**Background**

Growers and contractors want a low carrier on which to mount their own sprayer, mower or load bed, for work on soft ground. They have the power pack and the controls. They lack a tracked chassis under them. We are to supply a bare, hydraulically driven rubber-track robot chassis, steered by the difference in speed between its tracks.

The maker is a small steel fabrication and machining shop. One welder and one fitter build each machine. Tooling is limited to jigs and simple patterns.

**Goals**

- Carry 500 kg.
- Mean ground pressure of 30 kPa or less with that load.
- At least 2.5 km/h.
- Climb 20 degrees fully loaded, forwards and backwards, because there is often no room to turn.
- With full load on level ground, absorb a 15 mm stone under a track without a solid blow to the platform.
- At least 200 mm clear between the tracks, loaded.
- Carry a platform up to 900 mm wide between the tracks, on supports no higher than 350 mm. Its fixing points differ from buyer to buyer.

**Constraints**

- 100 machines a year, at a works cost below 2,500 euros each.
- At most 1,650 mm wide and 1,550 mm long, to fit the usual trailer.
- At most 350 kg bare.
- Each side receives 20 L/min of oil at 14 MPa, relieved at 16 MPa, through two G1/2 working lines and a G1/4 drain. The buyer's valves stop the machine, and it is chocked on slopes.
- Daily work in mud, dust and wet grass.
- One person must be able to tighten a track or change a wheel in the field with hand tools.
- Tracks, and whatever the wheels turn on, must be standard catalogue sizes.

---

**What the ground and the load ask for**

1. **Weight and slope.** I allow 310 kg for the chassis, so the loaded machine weighs 810 × 9.81 = 7.95 kN. A 20 degree slope asks for 7.95 × sin 20° = 2.7 kN. Rolling resistance at a tenth of the weight adds 0.8 kN.
2. **Wheel loads.** Half the loaded machine, times 1.5, can land on one pair of wheels: about 6 kN. In a skid turn I allow 2.8 kN sideways from the track's guide horns on one rim.

**Fitting a low deck over high ground clearance**

3. **Track.** A stock 230 × 72 mm rubber track with 42 links has 690 mm between its end road wheels. Pressure is 7,950 / (2 × 230 × 690) = 25 kPa. A 180 mm track would need 736 mm of contact to reach 30 kPa, and longer contact resists turning.
4. **Raised ends.** With sprocket and idler at ground level, the motor's axis would be 162 mm up and its 98 mm body only 113 mm clear. I raise the idler's axis to 285 mm and the motor's to 298 mm, which puts the motor's underside at 249 mm. With the motor at 285 mm too, full forward pull would bring its underside down to 194 mm, 6 mm short. The track climbs at 33 degrees in front and 36 behind, and its top run rests on a roller set to that slight slope.
5. **Frame.** Each side beam runs in its track's middle plane, between paired wheels, so equal wheel loads do not twist it. Beams and crossbeams are 60 × 60 × 4 mm S355 tube with their tops at 305 mm. A gauge of 1,230 mm leaves 1,000 mm between the tracks. Half the payload in the middle of the front crossbeam gives 2,450 × 1,170 / 4 = 717 N·m, about 53 MPa. The tops stay undrilled, since each buyer's platform differs.

**Pull without a gearbox**

6. **Motor.** One 305 cm³ orbital motor a side turns its sprocket directly. It gives 305 × 14 / 2π = 680 N·m in theory and 580 at 85 % efficiency. At the 137.5 mm pitch radius that is 4.2 kN a track. A small fast motor with a reducer could match it, but adds a gearbox a side; the cost aim rules it out. A 400 cm³ motor would pull harder but, with the same leakage, manage only 2.4 km/h.
7. **Sprocket.** It is cast in 42CrMo4 with 12 teeth and hardened round the rim. The teeth stay as cast, so each gap has an 8 mm flat in its root to absorb pitch error. The price is about 3.5 degrees of backlash. At 660 N·m, with three quarters of the 14 spline teeth working, their flanks carry about 60 MPa.

**Cushioning that leaves the ramps free**

8. **Sprung arms.** Rocking bogies would halve a stone's lift but still pass on the jolt. I use eight 125 mm arms with coil springs, giving 30 mm of wheel lift. A rubber buffer works over the last 40 %.
9. **Arm direction.** Rear arms trail and front arms lead. A trailing front arm would need its pivot 445 mm ahead of the machine's middle, beyond the beam's end at 408 mm.
10. **Two spring rates.** The track's pull also lifts the end arms, so they get 139 N/mm springs against 66 N/mm in the middle. The wire is peened, preset spring steel.

**Keeping the track tight in reverse**

11. **Solid backward, sprung forward.** Reversing at the 660 N·m relief torque puts 4.8 × (1 + cos 33°) = 8.8 kN on the idler; I design for 9.2 kN. A soft spring alone would yield and let slack gather at the sprocket. An M20 jack screw therefore pushes a rod whose shoulder bears on the idler's slide. A captive spring on the rod, 87 N/mm × 40 mm = 3.5 kN, only moves the idler forward, up to 15 mm, when the arms free some track. Tightened hard, the screw can push with 22 kN. That bends the slide with 22 × 53 mm = 1.2 kN·m, about 125 MPa against a yield of 355; sums for the idler and side beam are still due. The motor and its plate are not sized for it, so tightening must stop once the rod's shoulder bears, and the screw needs a marked torque limit.
12. **Room for the screw.** The slide goes back 55 mm for fitting a track. The top roller stands 70 mm behind the middle, so the screw can be backed right out of its block and lifted off.

**One hub for 24 wheels**

13. **Bearings and seals.** Every wheel has two 30205 taper roller bearings, a 35 × 55 × 7 mm lip seal with dust lip, and a cap. Plain bushes would cost less but wear in mud. A side push on the idler's rim gives 2.8 × 115 / 29 = 11 kN on a bearing, against a static rating near 35 kN. One hub design means one set of tools and spares.
14. **Wheels.** They are ductile iron with 8 mm webs. Solid discs would add about 75 kg and break the mass limit.

**Making 100 a year**

- Beams, slides and adjuster blocks are sawn; springs are coiled. Motor plates, eyes, arm plates, nose plates and beam caps are laser cut. Brackets are bent from flat bar. None needs a stamping die.
- Wheels and sprockets are sand cast from simple patterns; fits are turned, and the sprockets' splines broached, afterwards.
- Axles, bosses, bushes, pins, rods, spacers, seats and washers are turned.
- Fits that welding would distort are finished after it: axle and pivot bores, stop-pin holes, the adjuster's thread.
- Bought: tracks, motors, bearings, seals, hub caps, buffers and fasteners.
- Whether one welder and one fitter can build two a week is open until their hours are planned.

**Assembly, hoses and field work**

1. Weld and bore arms and axle eyes; press the eyes' axles in.
2. Weld each side frame in a jig and join the two with the crossbeams. Weld each slide to its nose plate and idler eye. Paint with the fits masked.
3. Fit bushes, axles, pins, buffers and springs to the arms. Cramp each arm into its bracket and push its bolt through.
4. Compress each tension spring under a press, bolt on its retaining washer, and insert the slides. Press in their stop pins and fit the jack screws.
5. Build hubs on the bench and slide them onto the axles.
6. Bolt on motors, then sprockets. Work the tracks over the retracted idlers.
7. Turn each screw until the rod's shoulder bears; lock the nut. Repeat with the working load on.

The motors' G1/2 ports face upward between the tracks, behind the platform, with the G1/4 drain at the inner end. The buyer supplies the hoses. No cables are fitted. To change a wheel, slacken the track, jack up the frame, set it on blocks, lever off the wheel's cap, undo one M10 bolt and slide the hub off. The inner wheels come off beneath the platform, where a jack on soft ground must not hold the load alone.

**Check against the brief**

| Target | Verdict |
|---|---|
| 500 kg payload | Crossbeam 53 MPa, about 160 at the edge of its vent hole, against a yield of 355; weld fatigue to be worked out, whole machine to be tested |
| 30 kPa | Met: 25 kPa |
| 2.5 km/h | Met: 60 rpm × 12 × 72 mm = 3.1 km/h |
| 20 degrees both ways | Pull met: 8.4 kN against 3.5; grip and freedom from tooth skipping to be tested |
| 15 mm stone | By estimate, the load uses 13 of 30 mm and leaves 17, less what driving pull takes, to be calculated; to be tested |
| 200 mm clearance | Not yet shown: at full forward pull the last two wheel pairs rise 30 and 16 mm, which leaves 249 − 30 − 14 × 173 / 200 = 207 mm. The rises are estimates, and any rise beyond 30 mm, as the buffers squash further, must be added before release. The steeper rear ramp does not tip the frame further: the rear arms are then on their stops, so the ramp's pull between sprocket and rear wheels stays within the frame. With all arms fully lifted the crossbeams are lowest, at 245 − 30 = 215 mm |
| Platform | Met: 1,000 mm gap, supports at 305 mm, plain tops; the platform must end ahead of the motors |
| Width and length | Met: 1,460 mm, and about 1,410 mm with the idlers fully out |
| 350 kg | Met by estimate: 310 kg; to be weighed |
| Oil supply | Met at 14 MPa, the motors' rating, with G1/2 ports and G1/4 drains; their maker must confirm 16 MPa |
| Mud, dust and wet | Sealed hubs; to be tested |
| Field work | Planned for spanners, a lever, a jack and blocks; to be tested |
| Standard wearing parts | Met for tracks, bearings and seals |
| 2,500 euros | Not costed, which must precede release; direct drive, shared hubs and die-free parts serve it |

**Weak spots still open**

- The idler has no recoil behind its setting. Stones in the track load the sprung end arms; running loaded into a wall at speed is not allowed. The idler must be proved for that blow, or a bumper added.
- At full forward pull the rearmost arms reach the end of their swing; they need stiffer springs, as more travel would cost ground clearance.
- There is no damper and no brake. The motors leak, so the machine creeps on a slope unless chocked. A burst hose would let it run: burst valves or a brake must be settled with the buyer.
- The motor shaft carries up to an estimated 8.5 kN of radial load, still to be compared with its maker's limit and tested.
- Track tension must be reset when the usual load changes. A sprayer empties as it works, so sums for full and empty are needed.

design.py (build123d, millimetres) builds the pieces and their assembly, and ends with product, the parts list, where each made piece names the folder of its shop programs. Its other words: bodies: what moves as one, the first standing still; joins: how the copies of a body hold; joints: a tree, each at 0 in the pose drawn; stops: copies that meet at the end of a range; couples: gears, screws, belts and cables; followers: pushed along until they touch; rolls: how it runs on the floor; springs: their two ends; cables: drawn only; order: each copy with the way it comes from, and how far; show: about six seconds of the product at work; along: threaded on before the wire is fixed; bends: pressed aside as the other moves; carries: the load of its use; yearly: how many are made in a year; spec: the ratings, loads, sizes and flows of such a product; drives: what moves each axis; tools: tool points with their payload. Part 1 of 2:

FILE: design.py
"""Hydraulic rubber-track robot chassis with eight sprung swing arms. x runs across, y from the motors (rear) to the idlers (front), z up."""

import math

from build123d import *


ON_BASE = (Align.CENTER, Align.CENTER, Align.MIN)
UNDER_TOP = (Align.CENTER, Align.CENTER, Align.MAX)


def polar(radius, degrees):
    return radius * math.cos(math.radians(degrees)), radius * math.sin(math.radians(degrees))


# ---------------------------------------------------------------- rubber track 230 x 72 x 42; heights count outward from the cord line
TRACK_W, TRACK_PITCH, TRACK_LINKS = 230, 72, 42
LANE_H, LANE_OUT = -17.5, 88  # the flat lanes that the wheels run on
EDGE_IN_H, EDGE_OUT_H, BACK_H, BACK_OUT = -8, 4, 8, 70
RIDGE_H, RIDGE_OUT = 15, 36  # the ridges that flank the centre groove
CHANNEL_W = 28
CORE_R, CORE_H, CORE_BACK_W = 13, -4.5, 36  # the cores' round noses, which the sprocket drives
HORN_H, HORN_OUT, HORN_L, HORN_TIP_W, HORN_TIP_L = 26, 41, 40, 12, 18
LUG_H, LUG_DRAFT = 25, 8
LUG_IN, BLOCK_OUT, BAR_OUT, LUG_OUT = 18, 38, 80, 100
BAR_L, BLOCK_AHEAD, BLOCK_BEHIND, TIP_SWEEP = 22, 20, 23, 9
SIPE_W, SIPE_DEPTH, SIPE_STEP, SIPES = 1.6, 1, 10, 7

# ---------------------------------------------------------------- layout
GAUGE = 1230
END_Y, END_Z = 522, 285  # idler, ahead
DRIVE_Y, DRIVE_Z = 518, 298  # sprocket, behind; it sits higher for the motor's ground clearance
WHEEL_D, IDLER_D = 150, 240
END_WHEEL_Y, MIDDLE_WHEEL_Y = 345, 145
WHEEL_YS = [-END_WHEEL_Y, -MIDDLE_WHEEL_Y, MIDDLE_WHEEL_Y, END_WHEEL_Y]
WHEELS = len(WHEEL_YS)
WHEEL_Z = LUG_H - LANE_H + WHEEL_D / 2
ROLLER_Y = -70
ROLLER_Z = END_Z + (DRIVE_Z - END_Z) * (END_Y - ROLLER_Y) / (END_Y + DRIVE_Y) + IDLER_D / 2 - WHEEL_D / 2  # under the top run, which climbs to the sprocket
PITCH_R = IDLER_D / 2 - LANE_H
HEAVY, THICK, THIN = 20, 15, 4  # the plates that the flat pieces are cut from
LEAD_IN = 0.8

# ---------------------------------------------------------------- hubs and axles
BEARING_BORE, BEARING_D, BEARING_W, CONE_W, CUP_W = 25, 52, 16.25, 15, 13  # taper roller bearing 30205
CUP_MOUTH_D, CUP_ANGLE, CONE_RIB_D = 47.6, 14, 38
SEAL_BORE, SEAL_D, SEAL_W = 35, 55, 7  # ISO 6194 type 4, with a dust lip
HUB_X, HUB_D, HUB_L = 37, 66, 52  # HUB_X: from the track's middle to the hub's inner face
HUB_BORE = BEARING_D - 0.02  # N7: the cups turn with the wheel
HUB_RIB_BORE, HUB_RIB_W = 45, 4  # both cups are pressed home against this rib, back to back
SEAT_FROM = 10  # from the hub's inner face to the back of the first cone
HUB_RIB_FROM = SEAT_FROM + BEARING_W
SEAT_TO = HUB_RIB_FROM + HUB_RIB_W + BEARING_W
SPACER_D, SPACER_BORE, SPACER_W = 32, 25.2, SEAT_TO - SEAT_FROM - 2 * CONE_W  # between the cones; faced to suit each hub, for 0.05 of end play
RIM_FROM, RIM_W, RIM_T, RIM_EDGE, WEB_T, CAST_R, CAST_DRAFT = 9, 39, 9, 2, 8, 4, 3
WEB_Z = RIM_FROM + RIM_W / 2
CAP_D, CAP_T, CAP_SKIRT, CAP_RISE, CAP_FLAT_D, CAP_FLANGE_D = HUB_BORE + 0.16, 1, 6, 8, 24, 58
BOSS_D, BOSS_BORE, BOSS_L = 45, SEAL_BORE, 60
EYE_R, EYE_MOUTH, WELD_GAP = 33, 24, 0.3  # the plate goes round each boss but for this mouth, and is welded to it on both faces
AXLE_SEAT_D, AXLE_LAND_D, AXLE_JOURNAL_D = BOSS_BORE + 0.04, SEAL_BORE - 0.05, BEARING_BORE - 0.013  # press fit, seal land, g6: the standing cones slide on
SEAL_LEAD_D, SEAL_LEAD_ANGLE = 32, 25  # the lead-in that ISO 6194 asks for a 35 shaft
SEAL_LEAD_L = (AXLE_LAND_D - SEAL_LEAD_D) / 2 / math.tan(math.radians(SEAL_LEAD_ANGLE))
AXLE_COLLAR_D, AXLE_COLLAR_W = 39, 4
AXLE_SHOULDER = HUB_X + SEAT_FROM
AXLE_END = HUB_X + SEAT_TO - 0.5  # short of the outer cone's back, so that the bolt clamps cones and spacer
END_BOLT, END_BOLT_L, END_THREAD_L, END_DRILL_D, END_DRILL_L = 10, 20, 20, 8.5, 25
CENTRE_D = 12  # mouth of the 60 degree centre that leads into each end thread
END_WASHER_D, END_WASHER_BORE, END_WASHER_T = 30, 10.5, 5

# ---------------------------------------------------------------- frame
WALL, TUBE_R = 4, 8
CROSS, REAR_CROSS_Y, FRONT_CROSS_Y = 60, -360, 315
BEAM_W, BEAM_H, BEAM_Z = CROSS, CROSS, 275
BEAM_REAR, BEAM_FRONT = -363, 408  # it ends well short of the ramp
BEAM_L = BEAM_FRONT - BEAM_REAR
BEAM_TOP, BEAM_BOTTOM = BEAM_Z + BEAM_H / 2, BEAM_Z - BEAM_H / 2
EYE_H = ROLLER_Z - BEAM_TOP  # from an axle to the foot of its eye
FRONT_CROSS_L = GAUGE - BEAM_W
REAR_CROSS_L = FRONT_CROSS_L - 2 * THICK
VENT_D = 6  # lets the welding gas out, underneath
DRAIN_HOLE_D, DRAIN_HOLE_Y = 8, -183  # lets water out of the side beam
CAP_INSET = 2

# ---------------------------------------------------------------- tensioner: the jack screw holds the idler solid through the rod's shoulder, and the rod's captive spring only takes up slack
SLIDE_BACK, WEAR = 55, 20  # back to fit the track; out as it is set again under the working load, and as it wears
TAKE_UP = 15  # the spring follows both end arms to full lift; no pull draws the idler back past its setting, and the sprung end arms give to a stone in the track
SLIDE_OUT = WEAR + TAKE_UP
TENSION_D, TENSION_WIRE, TENSION_COILS, TENSION_L, TENSION_PRELOAD = 48, 9, 13, 160, 40  # 87 N/mm; the screw is turned in until the shoulder bears, at this length, with 1.9 kN in the track
SCREW_D, SCREW_PITCH, SCREW_L, SCREW_HEAD_H, NUT_H, NUT_AF = 20, 2.5, 180, 12.5, 18, 30
SCREW_Z = BEAM_TOP + 33  # an open-ended spanner just passes over the beam
NOSE_W, NOSE_T, NOSE_TOP_W, NOSE_TAPER_H, NOSE_R = BEAM_W, HEAVY, 24, 32, 5
NOSE_Y = END_Y - EYE_H - NOSE_T  # its rear face
ROD_HEAD_L, ROD_SOCKET_D, ROD_SOCKET_L, ROD_GUIDE_D, ROD_PILOT_D = 16, SCREW_D + 1, 8, 27, 20
ROD_GUIDE_L, ROD_PILOT_L = TENSION_L, NOSE_T + TAKE_UP
ROD_Y = NOSE_Y - TENSION_L  # the face that the spring stands on
NOSE_HOLE_D = ROD_PILOT_D + 0.5
SCREW_TIP_Y = ROD_Y - ROD_HEAD_L + ROD_SOCKET_L
SLIDER_W, SLIDER_H, SLIDER_L = 50, 50, 260
STOP_PIN_D, STOP_PIN_Y, STOP_SLOT_W = 16, 380, 19
STOP_HOLE_D = STOP_PIN_D - 0.03
BLOCK_W, BLOCK_T, BLOCK_H, BLOCK_CHAMFER = 40, 60, 52, 8  # the chamfers let the guide horns pass on both sides
BLOCK_Y = ROD_Y - ROD_HEAD_L - SLIDE_BACK - TAKE_UP - 2 - BLOCK_T  # its rear face
SCREW_FREE = SCREW_TIP_Y - SCREW_L - SCREW_HEAD_H - ROLLER_Y - EYE_R  # backed out to the top roller's eye, the screw is clear of the block and lifts off

# ---------------------------------------------------------------- suspension: the rear arms trail and the front ones lead, so that no pivot lies behind a ramp
ARM_L, ARM_DROOP, ARM_SWING = 125, 37, 16  # the swing lifts the wheel by 30
ARM_DY, ARM_DZ = polar(ARM_L, ARM_DROOP)
PIVOT_Z = WHEEL_Z + ARM_DZ
BRACKET_T, BRACKET_BEND_R, BRACKET_W = 6, 13.5, BEAM_W
BRACKET_L, BRACKET_TAIL = 70, 22  # the bar's width, and its ends below the pivot
FORK_W = BRACKET_W - 2 * BRACKET_T
ROOF_H = BEAM_BOTTOM - BRACKET_T - PIVOT_Z  # the bracket's roof stops the arm's droop
ARM_HEEL, ARM_HEEL_L, ARM_KNEE, ARM_KNEE_H, ARM_CHIN, ARM_ELBOW = 32, 16, 38, 12, 50, 40  # from the pivot
ARM_BELLY_R, ARM_THROAT_R, ARM_CORNER_R = 30, 7, 5
PIVOT_BOSS_D, PIVOT_BOSS_BORE, PIVOT_BOSS_L = 35, 25, 43
PIVOT_BOLT, PIVOT_BOLT_L, PIVOT_THREAD_L, PIVOT_HEAD_H = 12, 80, 30, 7.5
PIVOT_WASHER_D, PIVOT_WASHER_BORE, PIVOT_WASHER_T = 24, 13, 2.5  # ISO 7089
PIN_D, PIN_HOLE_D = 20, PIVOT_BOLT + 0.2  # a hollow pin, which the bolt clamps between the bracket's legs
GREASE_WAY_D, GREASE_GROOVE_D, GREASE_GROOVE_W = 3, 11, 6
BUSH_D, BUSH_BORE, BUSH_L, BUSH_FLANGE_D, BUSH_FLANGE_T = PIVOT_BOSS_BORE + 0.07, PIN_D + 0.13, 18, 33, 2  # the bore closes by 0.06 as it is pressed in
NIPPLE_THREAD, NIPPLE_THREAD_L = 6, 5.5  # DIN 71412 A M6
SPRING_BORE, SPRING_INSET = 48, 20  # SPRING_INSET: from the axle toward the pivot
SPRING_WIRE, SPRING_COILS, SPRING_PRELOAD = 8.5, 4.5, 4  # 66 N/mm on the middle arms
END_SPRING_WIRE, END_SPRING_COILS, END_SPRING_PRELOAD = 10, 3.75, 6  # 139 N/mm on the end arms, which the track's pull lifts too
SEAT_D, SEAT_T, SEAT_SPIGOT_D, SEAT_SPIGOT_H, POST_D = 68, 3, SPRING_BORE - 1, 8, 32
BUFFER_D, BUFFER_H, BUFFER_STUD, BUFFER_STUD_L, BUFFER_GAP = 30, 25, 8, 20, 14  # it takes load over the last 40 % of the swing
POST_DRILL_D, POST_THREAD_L, POST_DRILL_L = 6.8, 22, 26
SPRING_FOOT = WHEEL_Z + BOSS_D / 2 + SEAT_T
SPRING_L = BEAM_BOTTOM - SEAT_T - SPRING_FOOT
POST_H = (SPRING_L - BUFFER_H - BUFFER_GAP) / 2

# ---------------------------------------------------------------- orbital motor, 305 cm3; z counts from the flange's face toward the shaft's end
SPIGOT_D, SPIGOT_L, FLANGE_PCD, FLANGE_HOLE_D = 82.55, 6.4, 106.4, 13.5  # SAE A, four bolts
FLANGE_W, FLANGE_T, FLANGE_R = 104, 17, 15
BODY_W, BODY_SIDE_R, BODY_CORNER_R, SEAM = 98, 170, 14, 0.4
FRONT_L, WEAR_T, GEAR_W, VALVE_PLATE_T, REAR_L = 68, 8, 56, 12, 72
GEAR_Z = -FRONT_L - WEAR_T  # the gear set's front face
REAR_Z = GEAR_Z - GEAR_W - VALVE_PLATE_T
BACK_Z = REAR_Z - REAR_L
SCALLOP_R, SCALLOP_L = 15, 36
REAR_COLLAR_L, REAR_BARREL_D, TIE_BOSS_R = 10, 94, 12
TIE_AT, TIE_D, TIE_GRIP, TIE_SINK, TIE_HEAD_AF, TIE_HEAD_H = 33, 10, 12, 6, 14, 8
PORT_H, PORT_BOSS_D, PORT_D, PORT_DEPTH, PLUG_D, PLUG_H = 62, 36, 21, 14, 30, 6  # G1/2
PORTS = [(-13, REAR_Z - 24), (13, REAR_Z - 47)]
CHECK_BOSS_AT, CHECK_BOSS_D = (-15, BACK_Z + 13), 22
DRAIN_Y, DRAIN_D, DRAIN_DEPTH, DRAIN_AF, DRAIN_H = -24, 13.2, 10, 17, 9  # G1/4
LABEL_W, LABEL_H, LABEL_T, LABEL_Y = 42, 26, 0.6, 8
SHAFT_D, SHAFT_SHOULDER, SHAFT_END, SHAFT_BOLT, SHAFT_BOLT_L, SHAFT_THREAD_L = 31.75, 9, 67, 8, 25, 20
SPLINES, SPLINE_PITCH_D, SPLINE_ANGLE, SPLINE_FROM = 14, 29.63, 30, 24  # ANSI B92.1, 12/24 pitch, side fit
SHAFT_SPLINE, HUB_SPLINE = (27, 31.1, 3.27), (27.6, 31.7, 3.35)  # minor and major diameter, and the width on the pitch circle
TAPER_BORE, TAPER_D, TAPER_W, TAPER_FROM, TAPER_RACE = 40, 68, 19, -5, (52, 60)  # 32008
MOTOR_SEAL_D = 56
ROLLERS, ROLLER_CIRCLE_R, ROLLER_D, ORBIT_R, RING_BORE = 7, 30, 12.5, 2.6, 61
LOBES = ROLLERS - 1
LINK_L, LINK_D, LINK_WAIST_D, LINK_HEAD_L, LINK_FROM = 114, 24, 18, 22, -6
VALVE_D, VALVE_T, VALVE_PORT_R, VALVE_PORT_D, POCKET_R = 60, 20, 22, 5.5, 27.5
VALVE_LINK_D, VALVE_LINK_L, VALVE_LINK_HEAD_L, VALVE_SOCKET_L = 16, 38, 10, 17
BALANCE_BORE, BALANCE_T = 51, 12
OUTER_GALLERY_D, OUTER_GALLERY_FROM, OUTER_GALLERY_L, INNER_GALLERY_D, INNER_GALLERY_L = 70, 5, 21, 32, 56
STACK_RING_BORE, STACK_RING_CORD, STACK_GROOVE_W, STACK_GROOVE_DEPTH = 72, 2, 2.7, 1.55
RUNNING = 0.05
RATED_TORQUE, PEAK_TORQUE = 580, 660  # N m at 14 and 16 MPa

# ---------------------------------------------------------------- motor plate and sprocket
FLANGE_X = BEAM_W / 2 + THICK  # from the track's middle to the motor's flange
PLATE_R, PLATE_TAIL, PLATE_CORNER_R = 76, 235, 8
PLATE_BORE = SPIGOT_D + 0.05
MOTOR_BOLT, MOTOR_BOLT_L = 12, 50
TEETH, TOOTH_W, TOOTH_TIP_R, TOOTH_GAP_R, TOOTH_FLANK = 12, 22, 145, CORE_R + 0.5, 32
TOOTH_PLAY = 8  # the flat in each gap's root: the teeth stay as cast, and all cores in the wrap must still seat
SPROCKET_HUB_D, SPROCKET_HUB_IN, SPROCKET_HUB_OUT = 64, FLANGE_X - SHAFT_SHOULDER, SHAFT_END - FLANGE_X + 1
SPROCKET_BORE, SPROCKET_BORE_L = 32, SPLINE_FROM - SHAFT_SHOULDER + 1  # clears the shaft's plain neck; the spline's flanks centre the hub
WINDOWS, WINDOW_D, WINDOW_CIRCLE_R = 6, 44, 72
SPROCKET_WASHER_D, SPROCKET_WASHER_HOLE_D, SPROCKET_WASHER_T = 45, 9, 8

# ---------------------------------------------------------------- the track's cord line, from the middle of the top run toward the idler
WHEEL_PITCH_R = WHEEL_D / 2 - LANE_H
TOP_RUN = math.hypot(END_Y + DRIVE_Y, DRIVE_Z - END_Z)
TOP_FALL = math.degrees(math.atan2(DRIVE_Z - END_Z, END_Y + DRIVE_Y))  # toward the idler


def half_loop(y, z, fall):
    """From the middle of the top run, round one end, to the middle of the ground run: length, and radius where it bends."""
    gap = math.hypot(y - END_WHEEL_Y, z - WHEEL_Z)
    ramp = math.degrees(math.atan2(z - WHEEL_Z, y - END_WHEEL_Y) - math.asin((PITCH_R - WHEEL_PITCH_R) / gap))
    return [
        (TOP_RUN / 2, None),
        (math.radians(180 - ramp - fall) * PITCH_R, PITCH_R),
        (math.sqrt(gap**2 - (PITCH_R - WHEEL_PITCH_R) ** 2), None),
        (math.radians(ramp) * WHEEL_PITCH_R, WHEEL_PITCH_R),
        (END_WHEEL_Y, None),
    ]


LOOP = half_loop(END_Y, END_Z, TOP_FALL) + half_loop(DRIVE_Y, DRIVE_Z, -TOP_FALL)[::-1]
LINK_STEP = sum(length for length, _ in LOOP) / TRACK_LINKS
SPROCKET_PHASE = math.degrees((-TOP_RUN / 2 % LINK_STEP - TOOTH_PLAY / 2) / PITCH_R) - TOP_FALL  # the first tooth behind the top, with the play taken up for driving forward


def on_loop(run):
    """The place at this distance along the cord line: x across the track, y along it, z outward."""
    place = Pos(0, (END_Y - DRIVE_Y) / 2, (END_Z + DRIVE_Z) / 2) * Rot(-TOP_FALL, 0, 0) * Pos(0, 0, PITCH_R)
    for length, radius in LOOP:
        step = max(min(run, length), 0)
        place *= Pos(0, 0, -radius) * Rot(-math.degrees(step / radius), 0, 0) * Pos(0, 0, radius) if radius else Pos(0, step, 0)
        run -= length
    return place


def bore_edges(part, diameter):
    """The two end circles of a round face along z."""
    circles = [e for e in part.edges().filter_by(GeomType.CIRCLE) if abs(2 * e.radius - diameter) < 0.005]
    groups = ShapeList(circles).group_by(Axis.Z)
    return groups[0] + groups[-1]


def tube_section(width, height):
    with BuildSketch() as section:
        RectangleRounded(width, height, TUBE_R)
        RectangleRounded(width - 2 * WALL, height - 2 * WALL, TUBE_R - WALL, mode=Mode.SUBTRACT)
    return section.sketch


def ring(outside, bore, height):
    with BuildPart() as part:
        Cylinder(outside / 2, height, align=ON_BASE)
        Hole(bore / 2)
    return part.part


# ================================================================ frame


def make_side_beam():
    """Along z from its rear end; y is up."""
    with BuildPart() as beam:
        extrude(tube_section(BEAM_W, BEAM_H), BEAM_L)
        with Locations(Pos(0, -BEAM_H / 2, DRAIN_HOLE_Y - BEAM_REAR) * Rot(90, 0, 0)):
            Cylinder(DRAIN_HOLE_D / 2, 3 * WALL, mode=Mode.SUBTRACT)
        with Locations(Plane.YZ * Pos(0, STOP_PIN_Y - BEAM_REAR)):
            Cylinder(STOP_HOLE_D / 2, BEAM_W, mode=Mode.SUBTRACT)
    return beam.part


def crossbeam(length):
    with BuildPart() as beam:
        extrude(tube_section(CROSS, CROSS), length / 2, both=True)
        with Locations(Plane.XZ.offset(CROSS / 2)):
            Cylinder(VENT_D / 2, 3 * WALL, mode=Mode.SUBTRACT)
    return beam.part


def make_front_crossbeam():
    return crossbeam(FRONT_CROSS_L)


def make_rear_crossbeam():
    return crossbeam(REAR_CROSS_L)


def make_beam_cap():
    with BuildPart() as cap:
        with BuildSketch():
            RectangleRounded(BEAM_W - 2 * CAP_INSET, BEAM_H - 2 * CAP_INSET, TUBE_R - CAP_INSET)
        extrude(amount=THIN)
    return cap.part


def flange_bolts():
    return PolarLocations(FLANGE_PCD / 2, 4, 45)


def make_motor_plate():
    """About the motor's axis; x runs forward, y up."""
    top, bottom, neck = BEAM_TOP - DRIVE_Z, BEAM_BOTTOM - DRIVE_Z, BEAM_REAR + DRIVE_Y
    with BuildPart() as plate:
        with BuildSketch() as outline:
            Polygon((-PLATE_R, -PLATE_R), (PLATE_R, -PLATE_R), (neck, bottom), (PLATE_TAIL, bottom), (PLATE_TAIL, top), (neck + PLATE_R / 2, top), (PLATE_R, PLATE_R), (-PLATE_R, PLATE_R), align=None)
            fillet(outline.vertices().group_by(Axis.X)[0], PLATE_R - 10)
            fillet(outline.vertices().filter_by(lambda v: v.X > PLATE_R - 1), PLATE_CORNER_R)
        extrude(amount=THICK)
        Hole(PLATE_BORE / 2)  # takes the SAE A spigot
        chamfer(bore_edges(plate, PLATE_BORE), LEAD_IN)
        with flange_bolts():
            Hole(FLANGE_HOLE_D / 2)
    return plate.part


def make_arm_bracket():
    """Flat bar bent to a U, open downward, about the pivot, which runs along z; y is up."""
    with BuildPart() as bracket:
        with BuildSketch(Plane.ZY) as section:
            with Locations((0, -BRACKET_TAIL)):
                Rectangle(BRACKET_W, BRACKET_TAIL + ROOF_H + BRACKET_T, align=(Align.CENTER, Align.MIN))
                Rectangle(FORK_W, BRACKET_TAIL + ROOF_H, align=(Align.CENTER, Align.MIN), mode=Mode.SUBTRACT)
            fillet(section.vertices().group_by(Axis.Y)[1], BRACKET_BEND_R)
            fillet(section.vertices().group_by(Axis.Y)[-1], BRACKET_BEND_R + BRACKET_T)
        extrude(amount=BRACKET_L / 2, both=True)
        Hole(PIN_HOLE_D / 2)
    return bracket.part


def make_axle_eye():
    """Carries the boss of a top roller or an idler; about the axle, with its foot toward -y."""
    with BuildPart() as eye:
        with BuildSketch():
            Circle(EYE_R)
            Rectangle(2 * EYE_R, EYE_R, align=(Align.CENTER, Align.MIN), mode=Mode.INTERSECT)
            Rectangle(2 * EYE_R, EYE_H, align=(Align.CENTER, Align.MAX))
            Circle((BOSS_D + WELD_GAP) / 2, mode=Mode.SUBTRACT)
            Rectangle(EYE_MOUTH, EYE_R, align=(Align.CENTER, Align.MAX), mode=Mode.SUBTRACT)
        extrude(amount=HEAVY / 2, both=True)
    return eye.part


# ================================================================ tensioner


def make_adjuster_block():
    """Flat bar, standing on y = 0."""
    with BuildPart() as block:
        Box(BLOCK_W, BLOCK_H, BLOCK_T, align=(Align.CENTER, Align.MIN, Align.MIN))
        chamfer(block.edges().filter_by(Axis.Z).group_by(Axis.Y)[-1], BLOCK_CHAMFER)
        with Locations((0, SCREW_Z - BEAM_TOP, BLOCK_T)):
            Hole(SCREW_D / 2)
    return block.part


def nose_outline():
    """About the slider's axis; y is up."""
    top = SCREW_Z - BEAM_Z + TENSION_D / 2
    half = [(NOSE_TOP_W / 2, top), (NOSE_W / 2, top - NOSE_TAPER_H), (NOSE_W / 2, -BEAM_H / 2)]
    with BuildSketch() as outline:
        Polygon(*[(-x, y) for x, y in half], *half[::-1], align=None)
        fillet(outline.vertices(), NOSE_R)
    return outline.sketch


def make_nose_plate():
    """It shuts the slider, carries the idler's eye, and rises to seat the tension spring and guide its rod."""
    with BuildPart() as nose:
        extrude(nose_outline(), NOSE_T)
        with Locations((0, SCREW_Z - BEAM_Z, NOSE_T)):
            Hole(NOSE_HOLE_D / 2)
    return nose.part


def end_hole(end):
    """A blind M10 hole down from z = end, with its centre and the drill's point."""
    point, mouth = END_DRILL_D / 2 * math.tan(math.radians(20)), (CENTRE_D - END_BOLT) / 2 / math.tan(math.radians(30))
    with BuildPart(mode=Mode.PRIVATE) as hole:
        with BuildSketch(Plane.XZ):
            Polygon((0, end), (0, end - END_DRILL_L - point), (END_DRILL_D / 2, end - END_DRILL_L), (END_DRILL_D / 2, end - END_THREAD_L), (END_BOLT / 2, end - END_THREAD_L), (END_BOLT / 2, end - mouth), (CENTRE_D / 2, end), align=None)
        revolve(axis=Axis.Z)
    return hole.part


def make_spring_rod():
    """The head, with its socket for the jack screw's tip, lies below z = 0. The shoulder bears on the nose plate and takes the track's pull; a washer on the pilot ends the take-up."""
    with BuildPart() as rod:
        Cylinder(TENSION_D / 2, ROD_HEAD_L, align=UNDER_TOP)
        Cylinder(ROD_GUIDE_D / 2, ROD_GUIDE_L, align=ON_BASE)
        Cylinder(ROD_PILOT_D / 2, ROD_GUIDE_L + ROD_PILOT_L, align=ON_BASE)
        chamfer(rod.edges().group_by(Axis.Z)[0] + rod.edges().group_by(Axis.Z)[-1], LEAD_IN)
        with Locations((0, 0, -ROD_HEAD_L)):
            Cylinder(ROD_SOCKET_D / 2, ROD_SOCKET_L, align=ON_BASE, mode=Mode.SUBTRACT)
        add(end_hole(ROD_GUIDE_L + ROD_PILOT_L), mode=Mode.SUBTRACT)
    return rod.part


def make_tension_spring():
    """The room that the coils take, as set."""
    return ring(TENSION_D, TENSION_D - 2 * TENSION_WIRE, TENSION_L)


SLOT_L = SLIDE_BACK + SLIDE_OUT + STOP_PIN_D
SLOT_AT = STOP_PIN_Y + (SLIDE_BACK - SLIDE_OUT) / 2 - (NOSE_Y - SLIDER_L)  # from the slider's rear end


def make_slider():
    with BuildPart() as slider:
        extrude(tube_section(SLIDER_W, SLIDER_H), SLIDER_L)
        with BuildSketch(Plane.YZ):
            with Locations((0, SLOT_AT)):
                SlotOverall(SLOT_L, STOP_SLOT_W, rotation=90)
        extrude(amount=SLIDER_W, both=True, mode=Mode.SUBTRACT)
    return slider.part


# ================================================================ suspension


def make_arm_plate():
    """About the pivot, with the axle toward -x; y is up. Its heel lies on the bracket's roof at full droop, and the spring's seat on its shelf."""
    shelf, belly, tail = BOSS_D / 2 - ARM_DZ, -EYE_R - ARM_DZ, -EYE_R - ARM_DY
    corners = [  # place and radius
        ((tail, belly), EYE_R),
        ((-ARM_ELBOW, belly), ARM_BELLY_R),
        ((ARM_HEEL, -ARM_CHIN), ARM_BELLY_R),
        ((ARM_HEEL, ROOF_H), ARM_CORNER_R),
        ((ARM_HEEL - ARM_HEEL_L, ROOF_H), ARM_CORNER_R),
        ((-ARM_KNEE, ARM_KNEE_H), ARM_BELLY_R),
        ((-ARM_KNEE, shelf), ARM_THROAT_R),
        ((tail, shelf), ARM_CORNER_R),
    ]
    with BuildPart() as plate:
        with BuildSketch() as outline:
            Polygon(*[corner for corner, _ in corners], align=None)
            for corner, radius in corners:
                fillet(outline.vertices().sort_by_distance(corner)[0], radius)
            with Locations((-ARM_DY, -ARM_DZ)):
                Circle((BOSS_D + WELD_GAP) / 2, mode=Mode.SUBTRACT)
                Rectangle(EYE_MOUTH, EYE_R, align=(Align.CENTER, Align.MIN), mode=Mode.SUBTRACT)
            Circle((PIVOT_BOSS_D + WELD_GAP) / 2, mode=Mode.SUBTRACT)
        extrude(amount=HEAVY / 2, both=True)
    return plate.part


def make_pivot_boss():
    with BuildPart() as boss:
        Cylinder(PIVOT_BOSS_D / 2, PIVOT_BOSS_L)
        Hole(PIVOT_BOSS_BORE / 2)
        chamfer(boss.edges().filter_by(GeomType.CIRCLE), LEAD_IN)
    return boss.part


def make_axle_boss():
    with BuildPart() as boss:
        Cylinder(BOSS_D / 2, BOSS_L)
        Hole(BOSS_BORE / 2)
        chamfer(boss.edges().filter_by(GeomType.CIRCLE), LEAD_IN)
    return boss.part


def make_pivot_bush():
    """The flange lies below z = 0."""
    with BuildPart() as bush:
        Cylinder(BUSH_D / 2, BUSH_L, align=ON_BASE)
        Cylinder(BUSH_FLANGE_D / 2, BUSH_FLANGE_T, align=UNDER_TOP)
        Hole(BUSH_BORE / 2)
        chamfer(bore_edges(bush, BUSH_BORE) + bore_edges(bush, BUSH_D).group_by(Axis.Z)[-1], LEAD_IN / 2)
    return bush.part


def make_pivot_pin():
    with BuildPart() as pin:
        Cylinder(PIN_D / 2, FORK_W)
        Hole(PIN_HOLE_D / 2)
        chamfer(pin.edges().filter_by(GeomType.CIRCLE), LEAD_IN / 2)
        with Locations(Rot(0, 90, 0)):  # grease way to the room between the bushes
            Cylinder(GREASE_WAY_D / 2, PIN_D, align=ON_BASE, mode=Mode.SUBTRACT)
    return pin.part


def make_spring_seat():
    """Its post stands inside the spring: the arm's carries the rubber buffer, which meets the frame's."""
    with BuildPart() as seat:
        Cylinder(SEAT_D / 2, SEAT_T, align=ON_BASE)
        Cylinder(SEAT_SPIGOT_D / 2, SEAT_T + SEAT_SPIGOT_H, align=ON_BASE)
        chamfer(seat.edges().group_by(Axis.Z)[-1], 2 * LEAD_IN)
        Cylinder(POST_D / 2, SEAT_T + POST_H, align=ON_BASE)
        chamfer(seat.edges().group_by(Axis.Z)[-1], LEAD_IN)
        with Locations((0, 0, SEAT_T + POST_H)):
            Hole(POST_DRILL_D / 2, POST_DRILL_L)
            Hole(BUFFER_STUD / 2, POST_THREAD_L)
    return seat.part


def make_spring():
    """The room that the coils take, as fitted."""
    return ring(SPRING_BORE + 2 * SPRING_WIRE, SPRING_BORE, SPRING_L)


def make_end_spring():
    return ring(SPRING_BORE + 2 * END_SPRING_WIRE, SPRING_BORE, SPRING_L)


# ================================================================ wheels


def make_axle():
    with BuildPart() as axle:
        Cylinder(AXLE_JOURNAL_D / 2, 2 * AXLE_END)  # seats for 30205 cones
        chamfer(bore_edges(axle, AXLE_JOURNAL_D), LEAD_IN)
        Cylinder(AXLE_LAND_D / 2, 2 * (AXLE_SHOULDER - SEAL_LEAD_L))
        for turn in (0, 180):
            with Locations(Rot(turn, 0, 0) * Pos(0, 0, AXLE_SHOULDER)):
                Cone(AXLE_LAND_D / 2, SEAL_LEAD_D / 2, SEAL_LEAD_L, align=UNDER_TOP)
        Cylinder(AXLE_SEAT_D / 2, BOSS_L)
        with Locations((0, 0, BOSS_L / 2)):
            Cylinder(AXLE_COLLAR_D / 2, AXLE_COLLAR_W, align=ON_BASE)
        with Locations(Rot(0, 0, 0), Rot(180, 0, 0)):
            add(end_hole(AXLE_END), mode=Mode.SUBTRACT)
    return axle.part


def wheel_blank(diameter, stock=0):
    """Rim, web and hub as cast, with stock on the faces that are turned. z = 0 is the hub's inner face."""
    slope, rim_r = math.tan(math.radians(CAST_DRAFT)), diameter / 2 - RIM_T
    half = []
    for way, hub_end in ((-1, -stock), (1, HUB_L + stock)):
        web, face = WEB_Z + way * WEB_T / 2, WEB_Z + way * (RIM_W / 2 + stock)
        hub_r = HUB_D / 2 + slope * (abs(WEB_Z + way * WEB_T / 2 - (HUB_L if way > 0 else 0)))
        half.append([(0, hub_end), (HUB_D / 2 - slope * stock, hub_end), (hub_r, web), (rim_r - slope * (RIM_W - WEB_T) / 2, web), (rim_r + slope * stock, face), (diameter / 2 + stock, face)])
    parting = [(diameter / 2 + stock + slope * RIM_W / 2, WEB_Z)] if stock else []
    with BuildPart() as blank:
        with BuildSketch(Plane.XZ) as section:
            Polygon(*half[0], *parting, *half[1][::-1], align=None)
            fillet(section.vertices().filter_by(lambda v: abs(abs(v.Y - WEB_Z) - WEB_T / 2) < 0.01), CAST_R)
        revolve(axis=Axis.Z)
    return blank.part


def wheel(diameter):
    with BuildPart() as part:
        add(wheel_blank(diameter))
        chamfer(bore_edges(part, diameter), RIM_EDGE)
        Hole(HUB_RIB_BORE / 2)
        Cylinder(HUB_BORE / 2, HUB_RIB_FROM, align=ON_BASE, mode=Mode.SUBTRACT)  # seats for 30205 cups
        with Locations((0, 0, HUB_RIB_FROM + HUB_RIB_W)):
            Cylinder(HUB_BORE / 2, HUB_L, align=ON_BASE, mode=Mode.SUBTRACT)
        Cylinder(SEAL_D / 2, SEAL_W, align=ON_BASE, mode=Mode.SUBTRACT)  # the seal stops on this step
        chamfer(bore_edges(part, HUB_BORE), LEAD_IN / 2)
        chamfer(bore_edges(part, SEAL_D).group_by(Axis.Z)[0], LEAD_IN)
    return part.part


def make_road_wheel():
    return wheel(WHEEL_D)


def make_idler_wheel():
    return wheel(IDLER_D)


def make_bearing_spacer():
    return ring(SPACER_D, SPACER_BORE, SPACER_W)


def make_end_washer():
    return ring(END_WASHER_D, END_WASHER_BORE, END_WASHER_T)


# ================================================================ sprocket


def sprocket_outline(grow=0):
    """A tooth points along x; each gap takes a core's nose, with play along the track."""
    seat_r = math.sqrt((IDLER_D / 2 + TOOTH_GAP_R) ** 2 - (TOOTH_PLAY / 2) ** 2)
    gap_r, reach = TOOTH_GAP_R - grow, 3 * TOOTH_GAP_R
    (x0, y0), (dx, dy) = polar(gap_r, 90 + TOOTH_FLANK), polar(reach, TOOTH_FLANK)
    y0 += TOOTH_PLAY / 2
    with BuildSketch() as gap:
        SlotCenterToCenter(TOOTH_PLAY, 2 * gap_r, rotation=90)
        Polygon((x0, -y0), (x0 + dx, -y0 - dy), (x0 + dx, y0 + dy), (x0, y0), align=None)
    with BuildSketch() as outline:
        Circle(TOOTH_TIP_R + grow)
        with PolarLocations(seat_r, TEETH, 180 / TEETH):
            add(gap.sketch, mode=Mode.SUBTRACT)
        fillet(outline.vertices().filter_by(lambda v: math.hypot(v.X, v.Y) > TOOTH_TIP_R + grow - 0.1), CAST_R + 2 + grow)
        with PolarLocations(WINDOW_CIRCLE_R, WINDOWS):
            Circle(WINDOW_D / 2 - grow, mode=Mode.SUBTRACT)
    return outline.sketch


def sprocket_blank(stock=0):
    """As cast, parted through the teeth, with stock on the hub's faces. The motor lies toward -z."""
    slope = math.tan(math.radians(CAST_DRAFT))
    with BuildPart() as blank:
        extrude(sprocket_outline(), TOOTH_W / 2, taper=CAST_DRAFT, both=True)
        for turn, length in ((0, SPROCKET_HUB_OUT), (180, SPROCKET_HUB_IN)):
            with Locations(Rot(turn, 0, 0)):
                Cone(SPROCKET_HUB_D / 2 + slope * length, SPROCKET_HUB_D / 2 - slope * stock, length + stock, align=ON_BASE)
        fillet(blank.edges().filter_by(GeomType.CIRCLE).filter_by(lambda e: abs(abs(e.arc_center.Z) - TOOTH_W / 2) < 0.01 and abs(e.radius - SPROCKET_HUB_D / 2) < 2), CAST_R + 2)
    return blank.part


def spline_corners(minor, major, width):
    """The spline's section. Its involute flanks are drawn straight"""
    slope = math.tan(math.radians(SPLINE_ANGLE) - width / SPLINE_PITCH_D)
    flank = [(d / 2, width / 2 + slope * (SPLINE_PITCH_D - d) / 2) for d in (minor - 1, major)]
    tooth = [(x, -y) for x, y in flank] + flank[::-1]
    return [polar(math.hypot(x, y), math.degrees(math.atan2(y, x)) + 360 * k / SPLINES) for k in range(SPLINES) for x, y in tooth]


def spline_section(minor, major, width):
    with BuildSketch() as section:
        Polygon(*spline_corners(minor, major, width), align=None)
        Circle(minor / 2)
    return section.sketch


def make_sprocket():
    with BuildPart() as sprocket:
        add(sprocket_blank())
        with Locations((0, 0, -SPROCKET_HUB_IN)):
            Cylinder(SPROCKET_BORE / 2, SPROCKET_BORE_L, align=ON_BASE, mode=Mode.SUBTRACT)
        chamfer(bore_edges(sprocket, SPROCKET_BORE).group_by(Axis.Z)[0], LEAD_IN)
        extrude(spline_section(*HUB_SPLINE), SPROCKET_HUB_IN, both=True, mode=Mode.SUBTRACT)  # ANSI B92.1, 14 teeth, 12/24
    return sprocket.part


def make_sprocket_washer():
    return ring(SPROCKET_WASHER_D, SPROCKET_WASHER_HOLE_D, SPROCKET_WASHER_T)


# ================================================================ bought: track


def lug_plan(draft):
    """One tread lug seen from outside: the block beside the groove, the bar, and its swept tip."""
    bar, inner, block, tip = BAR_L / 2 + draft, LUG_IN - draft * 0.4, BLOCK_OUT + draft * 0.7, LUG_OUT + draft * 1.6
    sweep = TIP_SWEEP * (tip - BAR_OUT) / (LUG_OUT - BAR_OUT)
    ahead, behind = BLOCK_AHEAD + draft, BLOCK_BEHIND + draft
    return [(inner, -behind), (block - 2, -behind), (block + 3, -bar), (BAR_OUT, -bar), (tip, -bar - sweep / 2), (tip, bar - sweep), (BAR_OUT, bar), (block + 3, bar), (block - 1, ahead), (inner, ahead)]


def track_link():
    """What repeats at each pitch: two ribbed lugs, two guide horns and the core between them."""
    horn_x = (CHANNEL_W / 2 + HORN_OUT) / 2
    with BuildPart(mode=Mode.PRIVATE) as link:
        for height, draft in ((0, LUG_DRAFT), (LUG_H, 0)):
            with BuildSketch(Plane.XY.offset(height)):
                Polygon(*lug_plan(draft), align=None)
        loft(ruled=True)
        with BuildSketch(Plane.XZ):
            with Locations(*[(LUG_IN + (k + 1) * SIPE_STEP, LUG_H) for k in range(SIPES)]):
                Polygon((0, -SIPE_DEPTH), (SIPE_W, SIPE_DEPTH), (-SIPE_W, SIPE_DEPTH), align=None)
        extrude(amount=TRACK_PITCH, both=True, mode=Mode.SUBTRACT)
        for height, width, length in ((LANE_H + 4, HORN_OUT - CHANNEL_W / 2 - 1, HORN_L), (LANE_H - HORN_H, HORN_TIP_W, HORN_TIP_L)):
            with BuildSketch(Plane.XY.offset(height)):
                with Locations((horn_x, 0)):
                    Rectangle(width, length)
        loft(ruled=True)
        mirror(about=Plane.YZ)
        with BuildSketch(Plane.YZ):
            with BuildLine():
                ThreePointArc((-CORE_R, CORE_H), (0, CORE_H - CORE_R), (CORE_R, CORE_H))
                Polyline((CORE_R, CORE_H), (CORE_BACK_W / 2, BACK_H), (CORE_R, BACK_H + 3), (-CORE_R, BACK_H + 3), (-CORE_BACK_W / 2, BACK_H), (-CORE_R, CORE_H))
            make_face()
        extrude(amount=CHANNEL_W / 2 + 0.25, both=True)
    return link.part


def make_track():
    """Its cores and cords are moulded in."""
    half = [(CHANNEL_W / 2, LANE_H), (LANE_OUT, LANE_H), (TRACK_W / 2, EDGE_IN_H), (TRACK_W / 2, EDGE_OUT_H), (BACK_OUT, BACK_H), (RIDGE_OUT + 4, BACK_H), (RIDGE_OUT - 4, RIDGE_H), (LUG_IN + 1, RIDGE_H), (CHANNEL_W / 2, BACK_H)]
    with BuildPart() as track:
        run = 0
        for length, radius in LOOP:
            place = on_loop(run)
            with BuildSketch(Plane(place * Plane.XZ.location)):
                Polygon(*half, align=None)
                mirror(about=Plane.YZ)
            if radius:
                revolve(axis=Axis((0, 0, -radius), (-1, 0, 0)).located(place), revolution_arc=math.degrees(length / radius))
            else:
                extrude(amount=-length)
            run += length
        with Locations(*[on_loop((k + 0.5) * LINK_STEP) for k in range(TRACK_LINKS)]):
            add(track_link())
    return track.part


# ================================================================ bought: orbital motor; y is the side of the ports


def tie_bolts():
    return GridLocations(2 * TIE_AT, 2 * TIE_AT, 2, 2)


def motor_section(top, length, grooved=True):
    """One slice of the stack: a square with bulged sides, the tie bolts' holes and, in its front face, an O-ring's groove."""
    with BuildPart(mode=Mode.PRIVATE) as part:
        with BuildSketch(Plane.XY.offset(top)) as outline:
            Rectangle(2 * BODY_W, 2 * BODY_W)
            for angle in range(0, 360, 90):
                with Locations(polar(BODY_SIDE_R - BODY_W / 2, angle)):
                    Circle(BODY_SIDE_R, mode=Mode.INTERSECT)
            fillet(outline.vertices(), BODY_CORNER_R)
        extrude(amount=-length)
        chamfer(part.edges().group_by(Axis.Z)[0], SEAM)
        if grooved:
            with tie_bolts():
                Hole(TIE_D / 2 + 0.25, 2 * abs(BACK_Z))
            with BuildSketch(Plane.XY.offset(top)):
                Circle((STACK_RING_BORE + STACK_RING_CORD + STACK_GROOVE_W) / 2)
                Circle((STACK_RING_BORE + STACK_RING_CORD - STACK_GROOVE_W) / 2, mode=Mode.SUBTRACT)
            extrude(amount=-STACK_GROOVE_DEPTH, mode=Mode.SUBTRACT)
    return part.part


def make_motor_housing():
    with BuildPart() as housing:
        add(motor_section(-FLANGE_T, FRONT_L - FLANGE_T, grooved=False))
        with BuildSketch(Plane.XY.offset(-FLANGE_T)):  # room for the flange's nuts
            with flange_bolts():
                with Locations((SCALLOP_R / 2, 0)):
                    SlotOverall(3 * SCALLOP_R, 2 * SCALLOP_R)
        extrude(amount=-SCALLOP_L, mode=Mode.SUBTRACT)
        with BuildSketch():
            RectangleRounded(FLANGE_W, FLANGE_W, FLANGE_R)
            with flange_bolts():
                Circle(FLANGE_HOLE_D / 2, mode=Mode.SUBTRACT)
        extrude(amount=-FLANGE_T)
        Cylinder(SPIGOT_D / 2, SPIGOT_L, align=ON_BASE)
        chamfer(housing.edges().group_by(Axis.Z)[-1], LEAD_IN)
        Hole(MOTOR_SEAL_D / 2)
        with Locations((0, 0, TAPER_FROM)):
            Cylinder(TAPER_D / 2, FRONT_L, align=UNDER_TOP, mode=Mode.SUBTRACT)
        with Locations((0, 0, -FRONT_L)), tie_bolts():
            Cylinder(TIE_D / 2, TIE_GRIP + 1, align=ON_BASE, mode=Mode.SUBTRACT)
    return housing.part


def make_motor_wear_plate():
    with BuildPart() as plate:
        add(motor_section(-FRONT_L, WEAR_T))
        Hole(LINK_D / 2 + ORBIT_R + 1, 2 * abs(BACK_Z))
    return plate.part


def make_motor_roller_ring():
    with BuildPart() as part:
        add(motor_section(GEAR_Z, GEAR_W))
        with BuildSketch(Plane.XY.offset(GEAR_Z)):
            Circle(RING_BORE / 2)
            with PolarLocations(ROLLER_CIRCLE_R, ROLLERS):
                Circle(ROLLER_D / 2)
        extrude(amount=-GEAR_W, mode=Mode.SUBTRACT)
    return part.part


def make_motor_roller():
    with BuildPart() as roller:
        Cylinder(ROLLER_D / 2, GEAR_W, align=UNDER_TOP)
    return roller.part


def make_motor_star():
    """Six lobes: the curve that the rollers leave as the star orbits."""
    points = []
    for degrees in range(0, 360, 3):
        centre = Vector(polar(ROLLER_CIRCLE_R, degrees)) - Vector(polar(ORBIT_R, ROLLERS * degrees))
        outward = (Vector(polar(ROLLER_CIRCLE_R, degrees)) - Vector(polar(ROLLERS * ORBIT_R, ROLLERS * degrees))).normalized()
        points.append(centre - outward * (ROLLER_D / 2 + RUNNING))
    with BuildPart() as star:
        with BuildSketch(Plane.XY.offset(-RUNNING)):
            with BuildLine():
                Spline(*points, periodic=True)
            make_face()
            Circle(LINK_D / 2 + RUNNING, mode=Mode.SUBTRACT)  # the splines are left plain
        extrude(amount=2 * RUNNING - GEAR_W)
    return star.part


def make_motor_valve_plate():
    with BuildPart() as plate:
        add(motor_section(GEAR_Z - GEAR_W, VALVE_PLATE_T))
        Hole(VALVE_LINK_D / 2 + ORBIT_R + 1, 2 * abs(BACK_Z))
        with BuildPart(mode=Mode.PRIVATE) as way:  # slants from the valve out to a pocket between two rollers
            for radius, z in ((VALVE_PORT_R, REAR_Z), (POCKET_R, GEAR_Z - GEAR_W)):
                with BuildSketch(Plane(origin=(radius, 0, z))):
                    Circle(VALVE_PORT_D / 2)
            loft()
        with PolarLocations(0, ROLLERS, 180 / ROLLERS):
            add(way.part, mode=Mode.SUBTRACT)
    return plate.part


def port_places():
    return [Pos(x, PORT_H, z) * Rot(-90, 0, 0) for x, z in PORTS]

def make_motor_port_housing():
    with BuildPart() as housing:
        add(motor_section(REAR_Z, REAR_COLLAR_L))
        with BuildSketch(Plane.XY.offset(REAR_Z - REAR_COLLAR_L)) as barrel:  # round, with a rib over each tie bolt
            Circle(REAR_BARREL_D / 2)
            with tie_bolts():
                Circle(TIE_BOSS_R)
            fillet(barrel.vertices().filter_by(lambda v: min(abs(v.X), abs(v.Y)) > 1 and abs(math.hypot(v.X, v.Y) - REAR_BARREL_D / 2) < 0.01), TIE_BOSS_R)
        extrude(amount=REAR_COLLAR_L - REAR_L)
        with Locations(*port_places()):
            Cone(PORT_BOSS_D / 2 + 5, PORT_BOSS_D / 2, PORT_H - TIE_AT + TIE_D / 2, align=UNDER_TOP)
        with Locations(Pos(CHECK_BOSS_AT[0], PORT_H - 3, CHECK_BOSS_AT[1]) * Rot(-90, 0, 0)):
            Cylinder(CHECK_BOSS_D / 2, PORT_H - TIE_AT, align=UNDER_TOP)
        with Locations((0, 0, BACK_Z + TIE_SINK)), tie_bolts():  # the tie bolts' heads lie in the corners
            Hole(TIE_D / 2 + 0.25, REAR_L)
            Cylinder(TIE_BOSS_R + 1, 2 * TIE_SINK, align=UNDER_TOP, mode=Mode.SUBTRACT)
        with Locations((0, 0, REAR_Z)):
            Cylinder(VALVE_D / 2 + RUNNING, VALVE_T + BALANCE_T, align=UNDER_TOP, mode=Mode.SUBTRACT)
            Cylinder(INNER_GALLERY_D / 2, INNER_GALLERY_L, align=UNDER_TOP, mode=Mode.SUBTRACT)
        with Locations((0, 0, REAR_Z - OUTER_GALLERY_FROM)):
            Cylinder(OUTER_GALLERY_D / 2, OUTER_GALLERY_L, align=UNDER_TOP, mode=Mode.SUBTRACT)
        for place, depth in zip(port_places(), (PORT_H - VALVE_D / 2, PORT_H)):  # one port to each gallery
            with Locations(place):
                Cylinder(PORT_D / 2, PORT_DEPTH + 2, align=UNDER_TOP, mode=Mode.SUBTRACT)
                Cylinder(PORT_D / 4, depth, align=UNDER_TOP, mode=Mode.SUBTRACT)
        with Locations((0, DRAIN_Y, BACK_Z)):  # the drain's way on through the stack is left out
            Cylinder(DRAIN_D / 2, DRAIN_DEPTH + 2, align=ON_BASE, mode=Mode.SUBTRACT)
    return housing.part


def make_motor_disc_valve():
    """Its twelve ports lead in turn out to its rim and through to its back: three pockets fill while three empty."""
    timing = 90 / LOBES
    with BuildPart() as valve:
        with Locations((0, 0, -RUNNING)):
            Cylinder(VALVE_D / 2, VALVE_T - 2 * RUNNING, align=UNDER_TOP)
            Hole(VALVE_LINK_D / 2 + 0.6, VALVE_SOCKET_L)
            with PolarLocations(VALVE_PORT_R, LOBES, -timing):
                Hole(VALVE_PORT_D / 2)
            with PolarLocations(VALVE_PORT_R, LOBES, timing):
                Hole(VALVE_PORT_D / 2, VALVE_T - 4)
                with Locations(Pos(0, 0, -VALVE_T / 2) * Rot(0, 90, 0)):
                    Cylinder(VALVE_PORT_D / 2 - 0.25, VALVE_D / 2, align=ON_BASE, mode=Mode.SUBTRACT)
    return valve.part


def make_motor_balance_ring():
    """Parts the two galleries."""
    return ring(VALVE_D + 2 * RUNNING, BALANCE_BORE, BALANCE_T)


def dog_bone(length, head_d, waist_d, head_l):
    """A drive link with crowned ends, from z = 0 downward."""
    with BuildPart() as link:
        with BuildSketch(Plane.XZ):
            with BuildLine():
                for top in (0, head_l - length):  # the splines are left plain
                    ThreePointArc((head_d / 2 - 1, top), (head_d / 2, top - head_l / 2), (head_d / 2 - 1, top - head_l))
                Polyline((head_d / 2 - 1, -head_l), (waist_d / 2, -head_l - 2), (waist_d / 2, head_l + 2 - length), (head_d / 2 - 1, head_l - length))
                Polyline((head_d / 2 - 1, -length), (0, -length), (0, 0), (head_d / 2 - 1, 0))
            make_face()
        revolve(axis=Axis.Z)
    return link.part


def make_motor_link():
    return dog_bone(LINK_L, LINK_D, LINK_WAIST_D, LINK_HEAD_L)


def make_motor_valve_link():
    return dog_bone(VALVE_LINK_L, VALVE_LINK_D, VALVE_LINK_D - 4, VALVE_LINK_HEAD_L)


def make_motor_shaft():
    with BuildPart() as shaft:
        extrude(spline_section(*SHAFT_SPLINE), SHAFT_END)
        with BuildSketch(Plane.XZ):  # the teeth's lead-in
            Polygon((SHAFT_SPLINE[0] / 2 + LEAD_IN, SHAFT_END), (SHAFT_D / 2 + LEAD_IN, SHAFT_END - (SHAFT_D - SHAFT_SPLINE[0]) / 2), (SHAFT_D / 2 + LEAD_IN, SHAFT_END), align=None)
        revolve(axis=Axis.Z, mode=Mode.SUBTRACT)
        with Locations((0, 0, SHAFT_SHOULDER)):
            Cylinder(SHAFT_D / 2, SPLINE_FROM - SHAFT_SHOULDER, align=ON_BASE)
            Cylinder(TAPER_BORE / 2, SHAFT_SHOULDER + FRONT_L - RUNNING, align=UNDER_TOP)
        with Locations((0, 0, (TAPER_FROM - FRONT_L) / 2)):  # the collar between the two cones
            Cylinder(TAPER_BORE / 2 + 4, FRONT_L + TAPER_FROM - 2 * TAPER_W)
        with Locations((0, 0, LINK_FROM + 1)):
            Cylinder(LINK_D / 2 + RUNNING, LINK_HEAD_L + 2, align=UNDER_TOP, mode=Mode.SUBTRACT)
        with Locations((0, 0, LINK_FROM - LINK_HEAD_L)):
            Cylinder(LINK_D / 2 + 2, FRONT_L, align=UNDER_TOP, mode=Mode.SUBTRACT)
        with Locations((0, 0, SHAFT_END)):
            Cylinder(SHAFT_BOLT / 2, SHAFT_THREAD_L, align=UNDER_TOP, mode=Mode.SUBTRACT)
    return shaft.part


def taper_ring(diameter, gap):
    """Cup or cone of a taper roller bearing; the cone's back is at z = 0."""
    with BuildPart() as part:
        with BuildSketch(Plane.XZ):
            Polygon((diameter / 2, 0), (TAPER_RACE[1] / 2 + gap, 0), (TAPER_RACE[0] / 2 + gap, TAPER_W), (diameter / 2, TAPER_W), align=None)
        revolve(axis=Axis.Z)
    return part.part


def make_motor_bearing_cup():
    return taper_ring(TAPER_D, RUNNING)


def make_motor_bearing_cone():
    return taper_ring(TAPER_BORE, 0)


def lip_seal(shaft, outside):
    """A sprung lip toward +z, and a dust lip behind it."""
    with BuildPart() as seal:
        with BuildSketch(Plane.XZ):
            a, b = shaft / 2, outside / 2
            Polygon((a, 0), (b, 0), (b, SEAL_W), (b - 2, SEAL_W), (b - 2, 2), (a + 3, 2), (a + 2.5, SEAL_W - 1), (a + 1, SEAL_W - 1), (a, SEAL_W - 2), (a, SEAL_W - 3), (a + 1.2, 2), (a, 0.6), align=None)
        revolve(axis=Axis.Z)
    return seal.part


def make_motor_shaft_seal():
    return lip_seal(TAPER_BORE, MOTOR_SEAL_D)


def make_motor_o_ring():
    with BuildPart() as seal:
        Torus((STACK_RING_BORE + STACK_RING_CORD) / 2, STACK_RING_CORD / 2)
    return seal.part


def make_motor_tie_bolt():
    return hex_bolt(TIE_D, TIE_GRIP - FRONT_L - BACK_Z - TIE_SINK, TIE_HEAD_AF, TIE_HEAD_H)


def make_motor_port_plug():
    with BuildPart() as plug:
        Cylinder(PLUG_D / 2, PLUG_H, align=ON_BASE)
        fillet(plug.edges().group_by(Axis.Z)[-1], 1.5)
        with Locations((0, 0, 2)):  # two finger pockets leave a bar to turn it by
            Cylinder(PLUG_D / 2 - 3, PLUG_H, align=ON_BASE, mode=Mode.SUBTRACT)
            Box(4, PLUG_D - 4, PLUG_H - 2, align=ON_BASE)
        Cylinder(PORT_D / 2, PORT_DEPTH, align=UNDER_TOP)
    return plug.part


def make_motor_drain_plug():
    return hex_bolt(DRAIN_D, DRAIN_DEPTH, DRAIN_AF, DRAIN_H)


def make_motor_rating_plate():
    with BuildPart() as plate:
        with BuildSketch():
            RectangleRounded(LABEL_W, LABEL_H, 2)
        extrude(amount=-LABEL_T)
    return plate.part


# ================================================================ bought: standard parts


def hexagon(across_flats, height):
    with BuildPart(mode=Mode.PRIVATE) as part:
        with BuildSketch():
            RegularPolygon(across_flats / 2, 6, major_radius=False)
        extrude(amount=height)
        with BuildSketch(Plane.XZ):
            flat, corner = across_flats / 2, across_flats * 0.6
            Polygon((0, 0), (flat, 0), (corner, 0.8 * (corner - flat)), (corner, height - 0.8 * (corner - flat)), (flat, height), (0, height), align=None)
        revolve(axis=Axis.Z, mode=Mode.INTERSECT)
    return part.part


def hex_bolt(d, length, across_flats, head):
    with BuildPart() as bolt:
        add(hexagon(across_flats, head))
        Cylinder(d / 2, length, align=UNDER_TOP)
        chamfer(bolt.edges().group_by(Axis.Z)[0], 0.6)
    return bolt.part


def hex_nut(d, across_flats, height, collar=0):
    with BuildPart() as nut:
        add(hexagon(across_flats, height))
        if collar:
            with Locations((0, 0, height)):
                Cone(0.47 * across_flats, 0.4 * across_flats, collar, align=ON_BASE)
        Hole(d / 2)
    return nut.part


def make_end_bolt():
    return hex_bolt(END_BOLT, END_BOLT_L, 16, 6.4)


def make_sprocket_bolt():
    return hex_bolt(SHAFT_BOLT, SHAFT_BOLT_L, 13, 5.3)


def make_motor_bolt():
    return hex_bolt(MOTOR_BOLT, MOTOR_BOLT_L, 18, 7.5)


def make_motor_nut():
    return hex_nut(MOTOR_BOLT, 18, 10.8, collar=3.6)


def make_adjuster_screw():
    return hex_bolt(SCREW_D, SCREW_L, NUT_AF, SCREW_HEAD_H)


def make_lock_nut():
    return hex_nut(SCREW_D, NUT_AF, NUT_H)


def make_stop_pin():
    with BuildPart() as pin:
        Cylinder(STOP_PIN_D / 2, BEAM_W, align=ON_BASE)
        chamfer(pin.edges().filter_by(GeomType.CIRCLE), STOP_PIN_D / 10)
    return pin.part


def make_pivot_bolt():
    """Drilled from the nipple's thread in its head to a groove in the middle of the pin."""
    with BuildPart() as bolt:
        add(hex_bolt(PIVOT_BOLT, PIVOT_BOLT_L, 18, PIVOT_HEAD_H))
        with BuildSketch(Plane.XY.offset(-BRACKET_W / 2)):
            Circle(PIVOT_BOLT)
            Circle(GREASE_GROOVE_D / 2, mode=Mode.SUBTRACT)
        extrude(amount=GREASE_GROOVE_W / 2, both=True, mode=Mode.SUBTRACT)
        with Locations((0, 0, PIVOT_HEAD_H)):
            Hole(NIPPLE_THREAD / 2, NIPPLE_THREAD_L + 1)
            Hole(GREASE_WAY_D / 2, PIVOT_HEAD_H + BRACKET_W / 2 + GREASE_WAY_D)
        with Locations(Pos(0, 0, -BRACKET_W / 2) * Rot(0, 90, 0)):
            Cylinder(GREASE_WAY_D / 2 - 0.25, PIVOT_BOLT, align=ON_BASE, mode=Mode.SUBTRACT)
    return bolt.part


def make_pivot_washer():
    return ring(PIVOT_WASHER_D, PIVOT_WASHER_BORE, PIVOT_WASHER_T)


def make_pivot_nut():
    return hex_nut(PIVOT_BOLT, 18, 10.8, collar=3.6)


def make_buffer():
    """Rubber, bonded to a steel disc with a stud."""
    with BuildPart() as buffer:
        Cylinder(BUFFER_D / 2, BUFFER_H, align=ON_BASE)
        fillet(buffer.edges().group_by(Axis.Z)[-1], BUFFER_D / 10)
        Cylinder(BUFFER_STUD / 2, BUFFER_STUD_L, align=UNDER_TOP)
    return buffer.part


def make_grease_nipple():
    with BuildPart() as nipple:
        add(hexagon(7, 3))
        Cylinder(NIPPLE_THREAD / 2, NIPPLE_THREAD_L, align=UNDER_TOP)
        Cylinder(2.4, 7, align=ON_BASE)
        with Locations((0, 0, 8)):
            Sphere(3.25)
        Hole(1)
    return nipple.part


def race_r(z):
    """The hub bearing's outer raceway; z counts from the cone's back."""
    return CUP_MOUTH_D / 2 - (z - BEARING_W + CUP_W) * math.tan(math.radians(CUP_ANGLE))
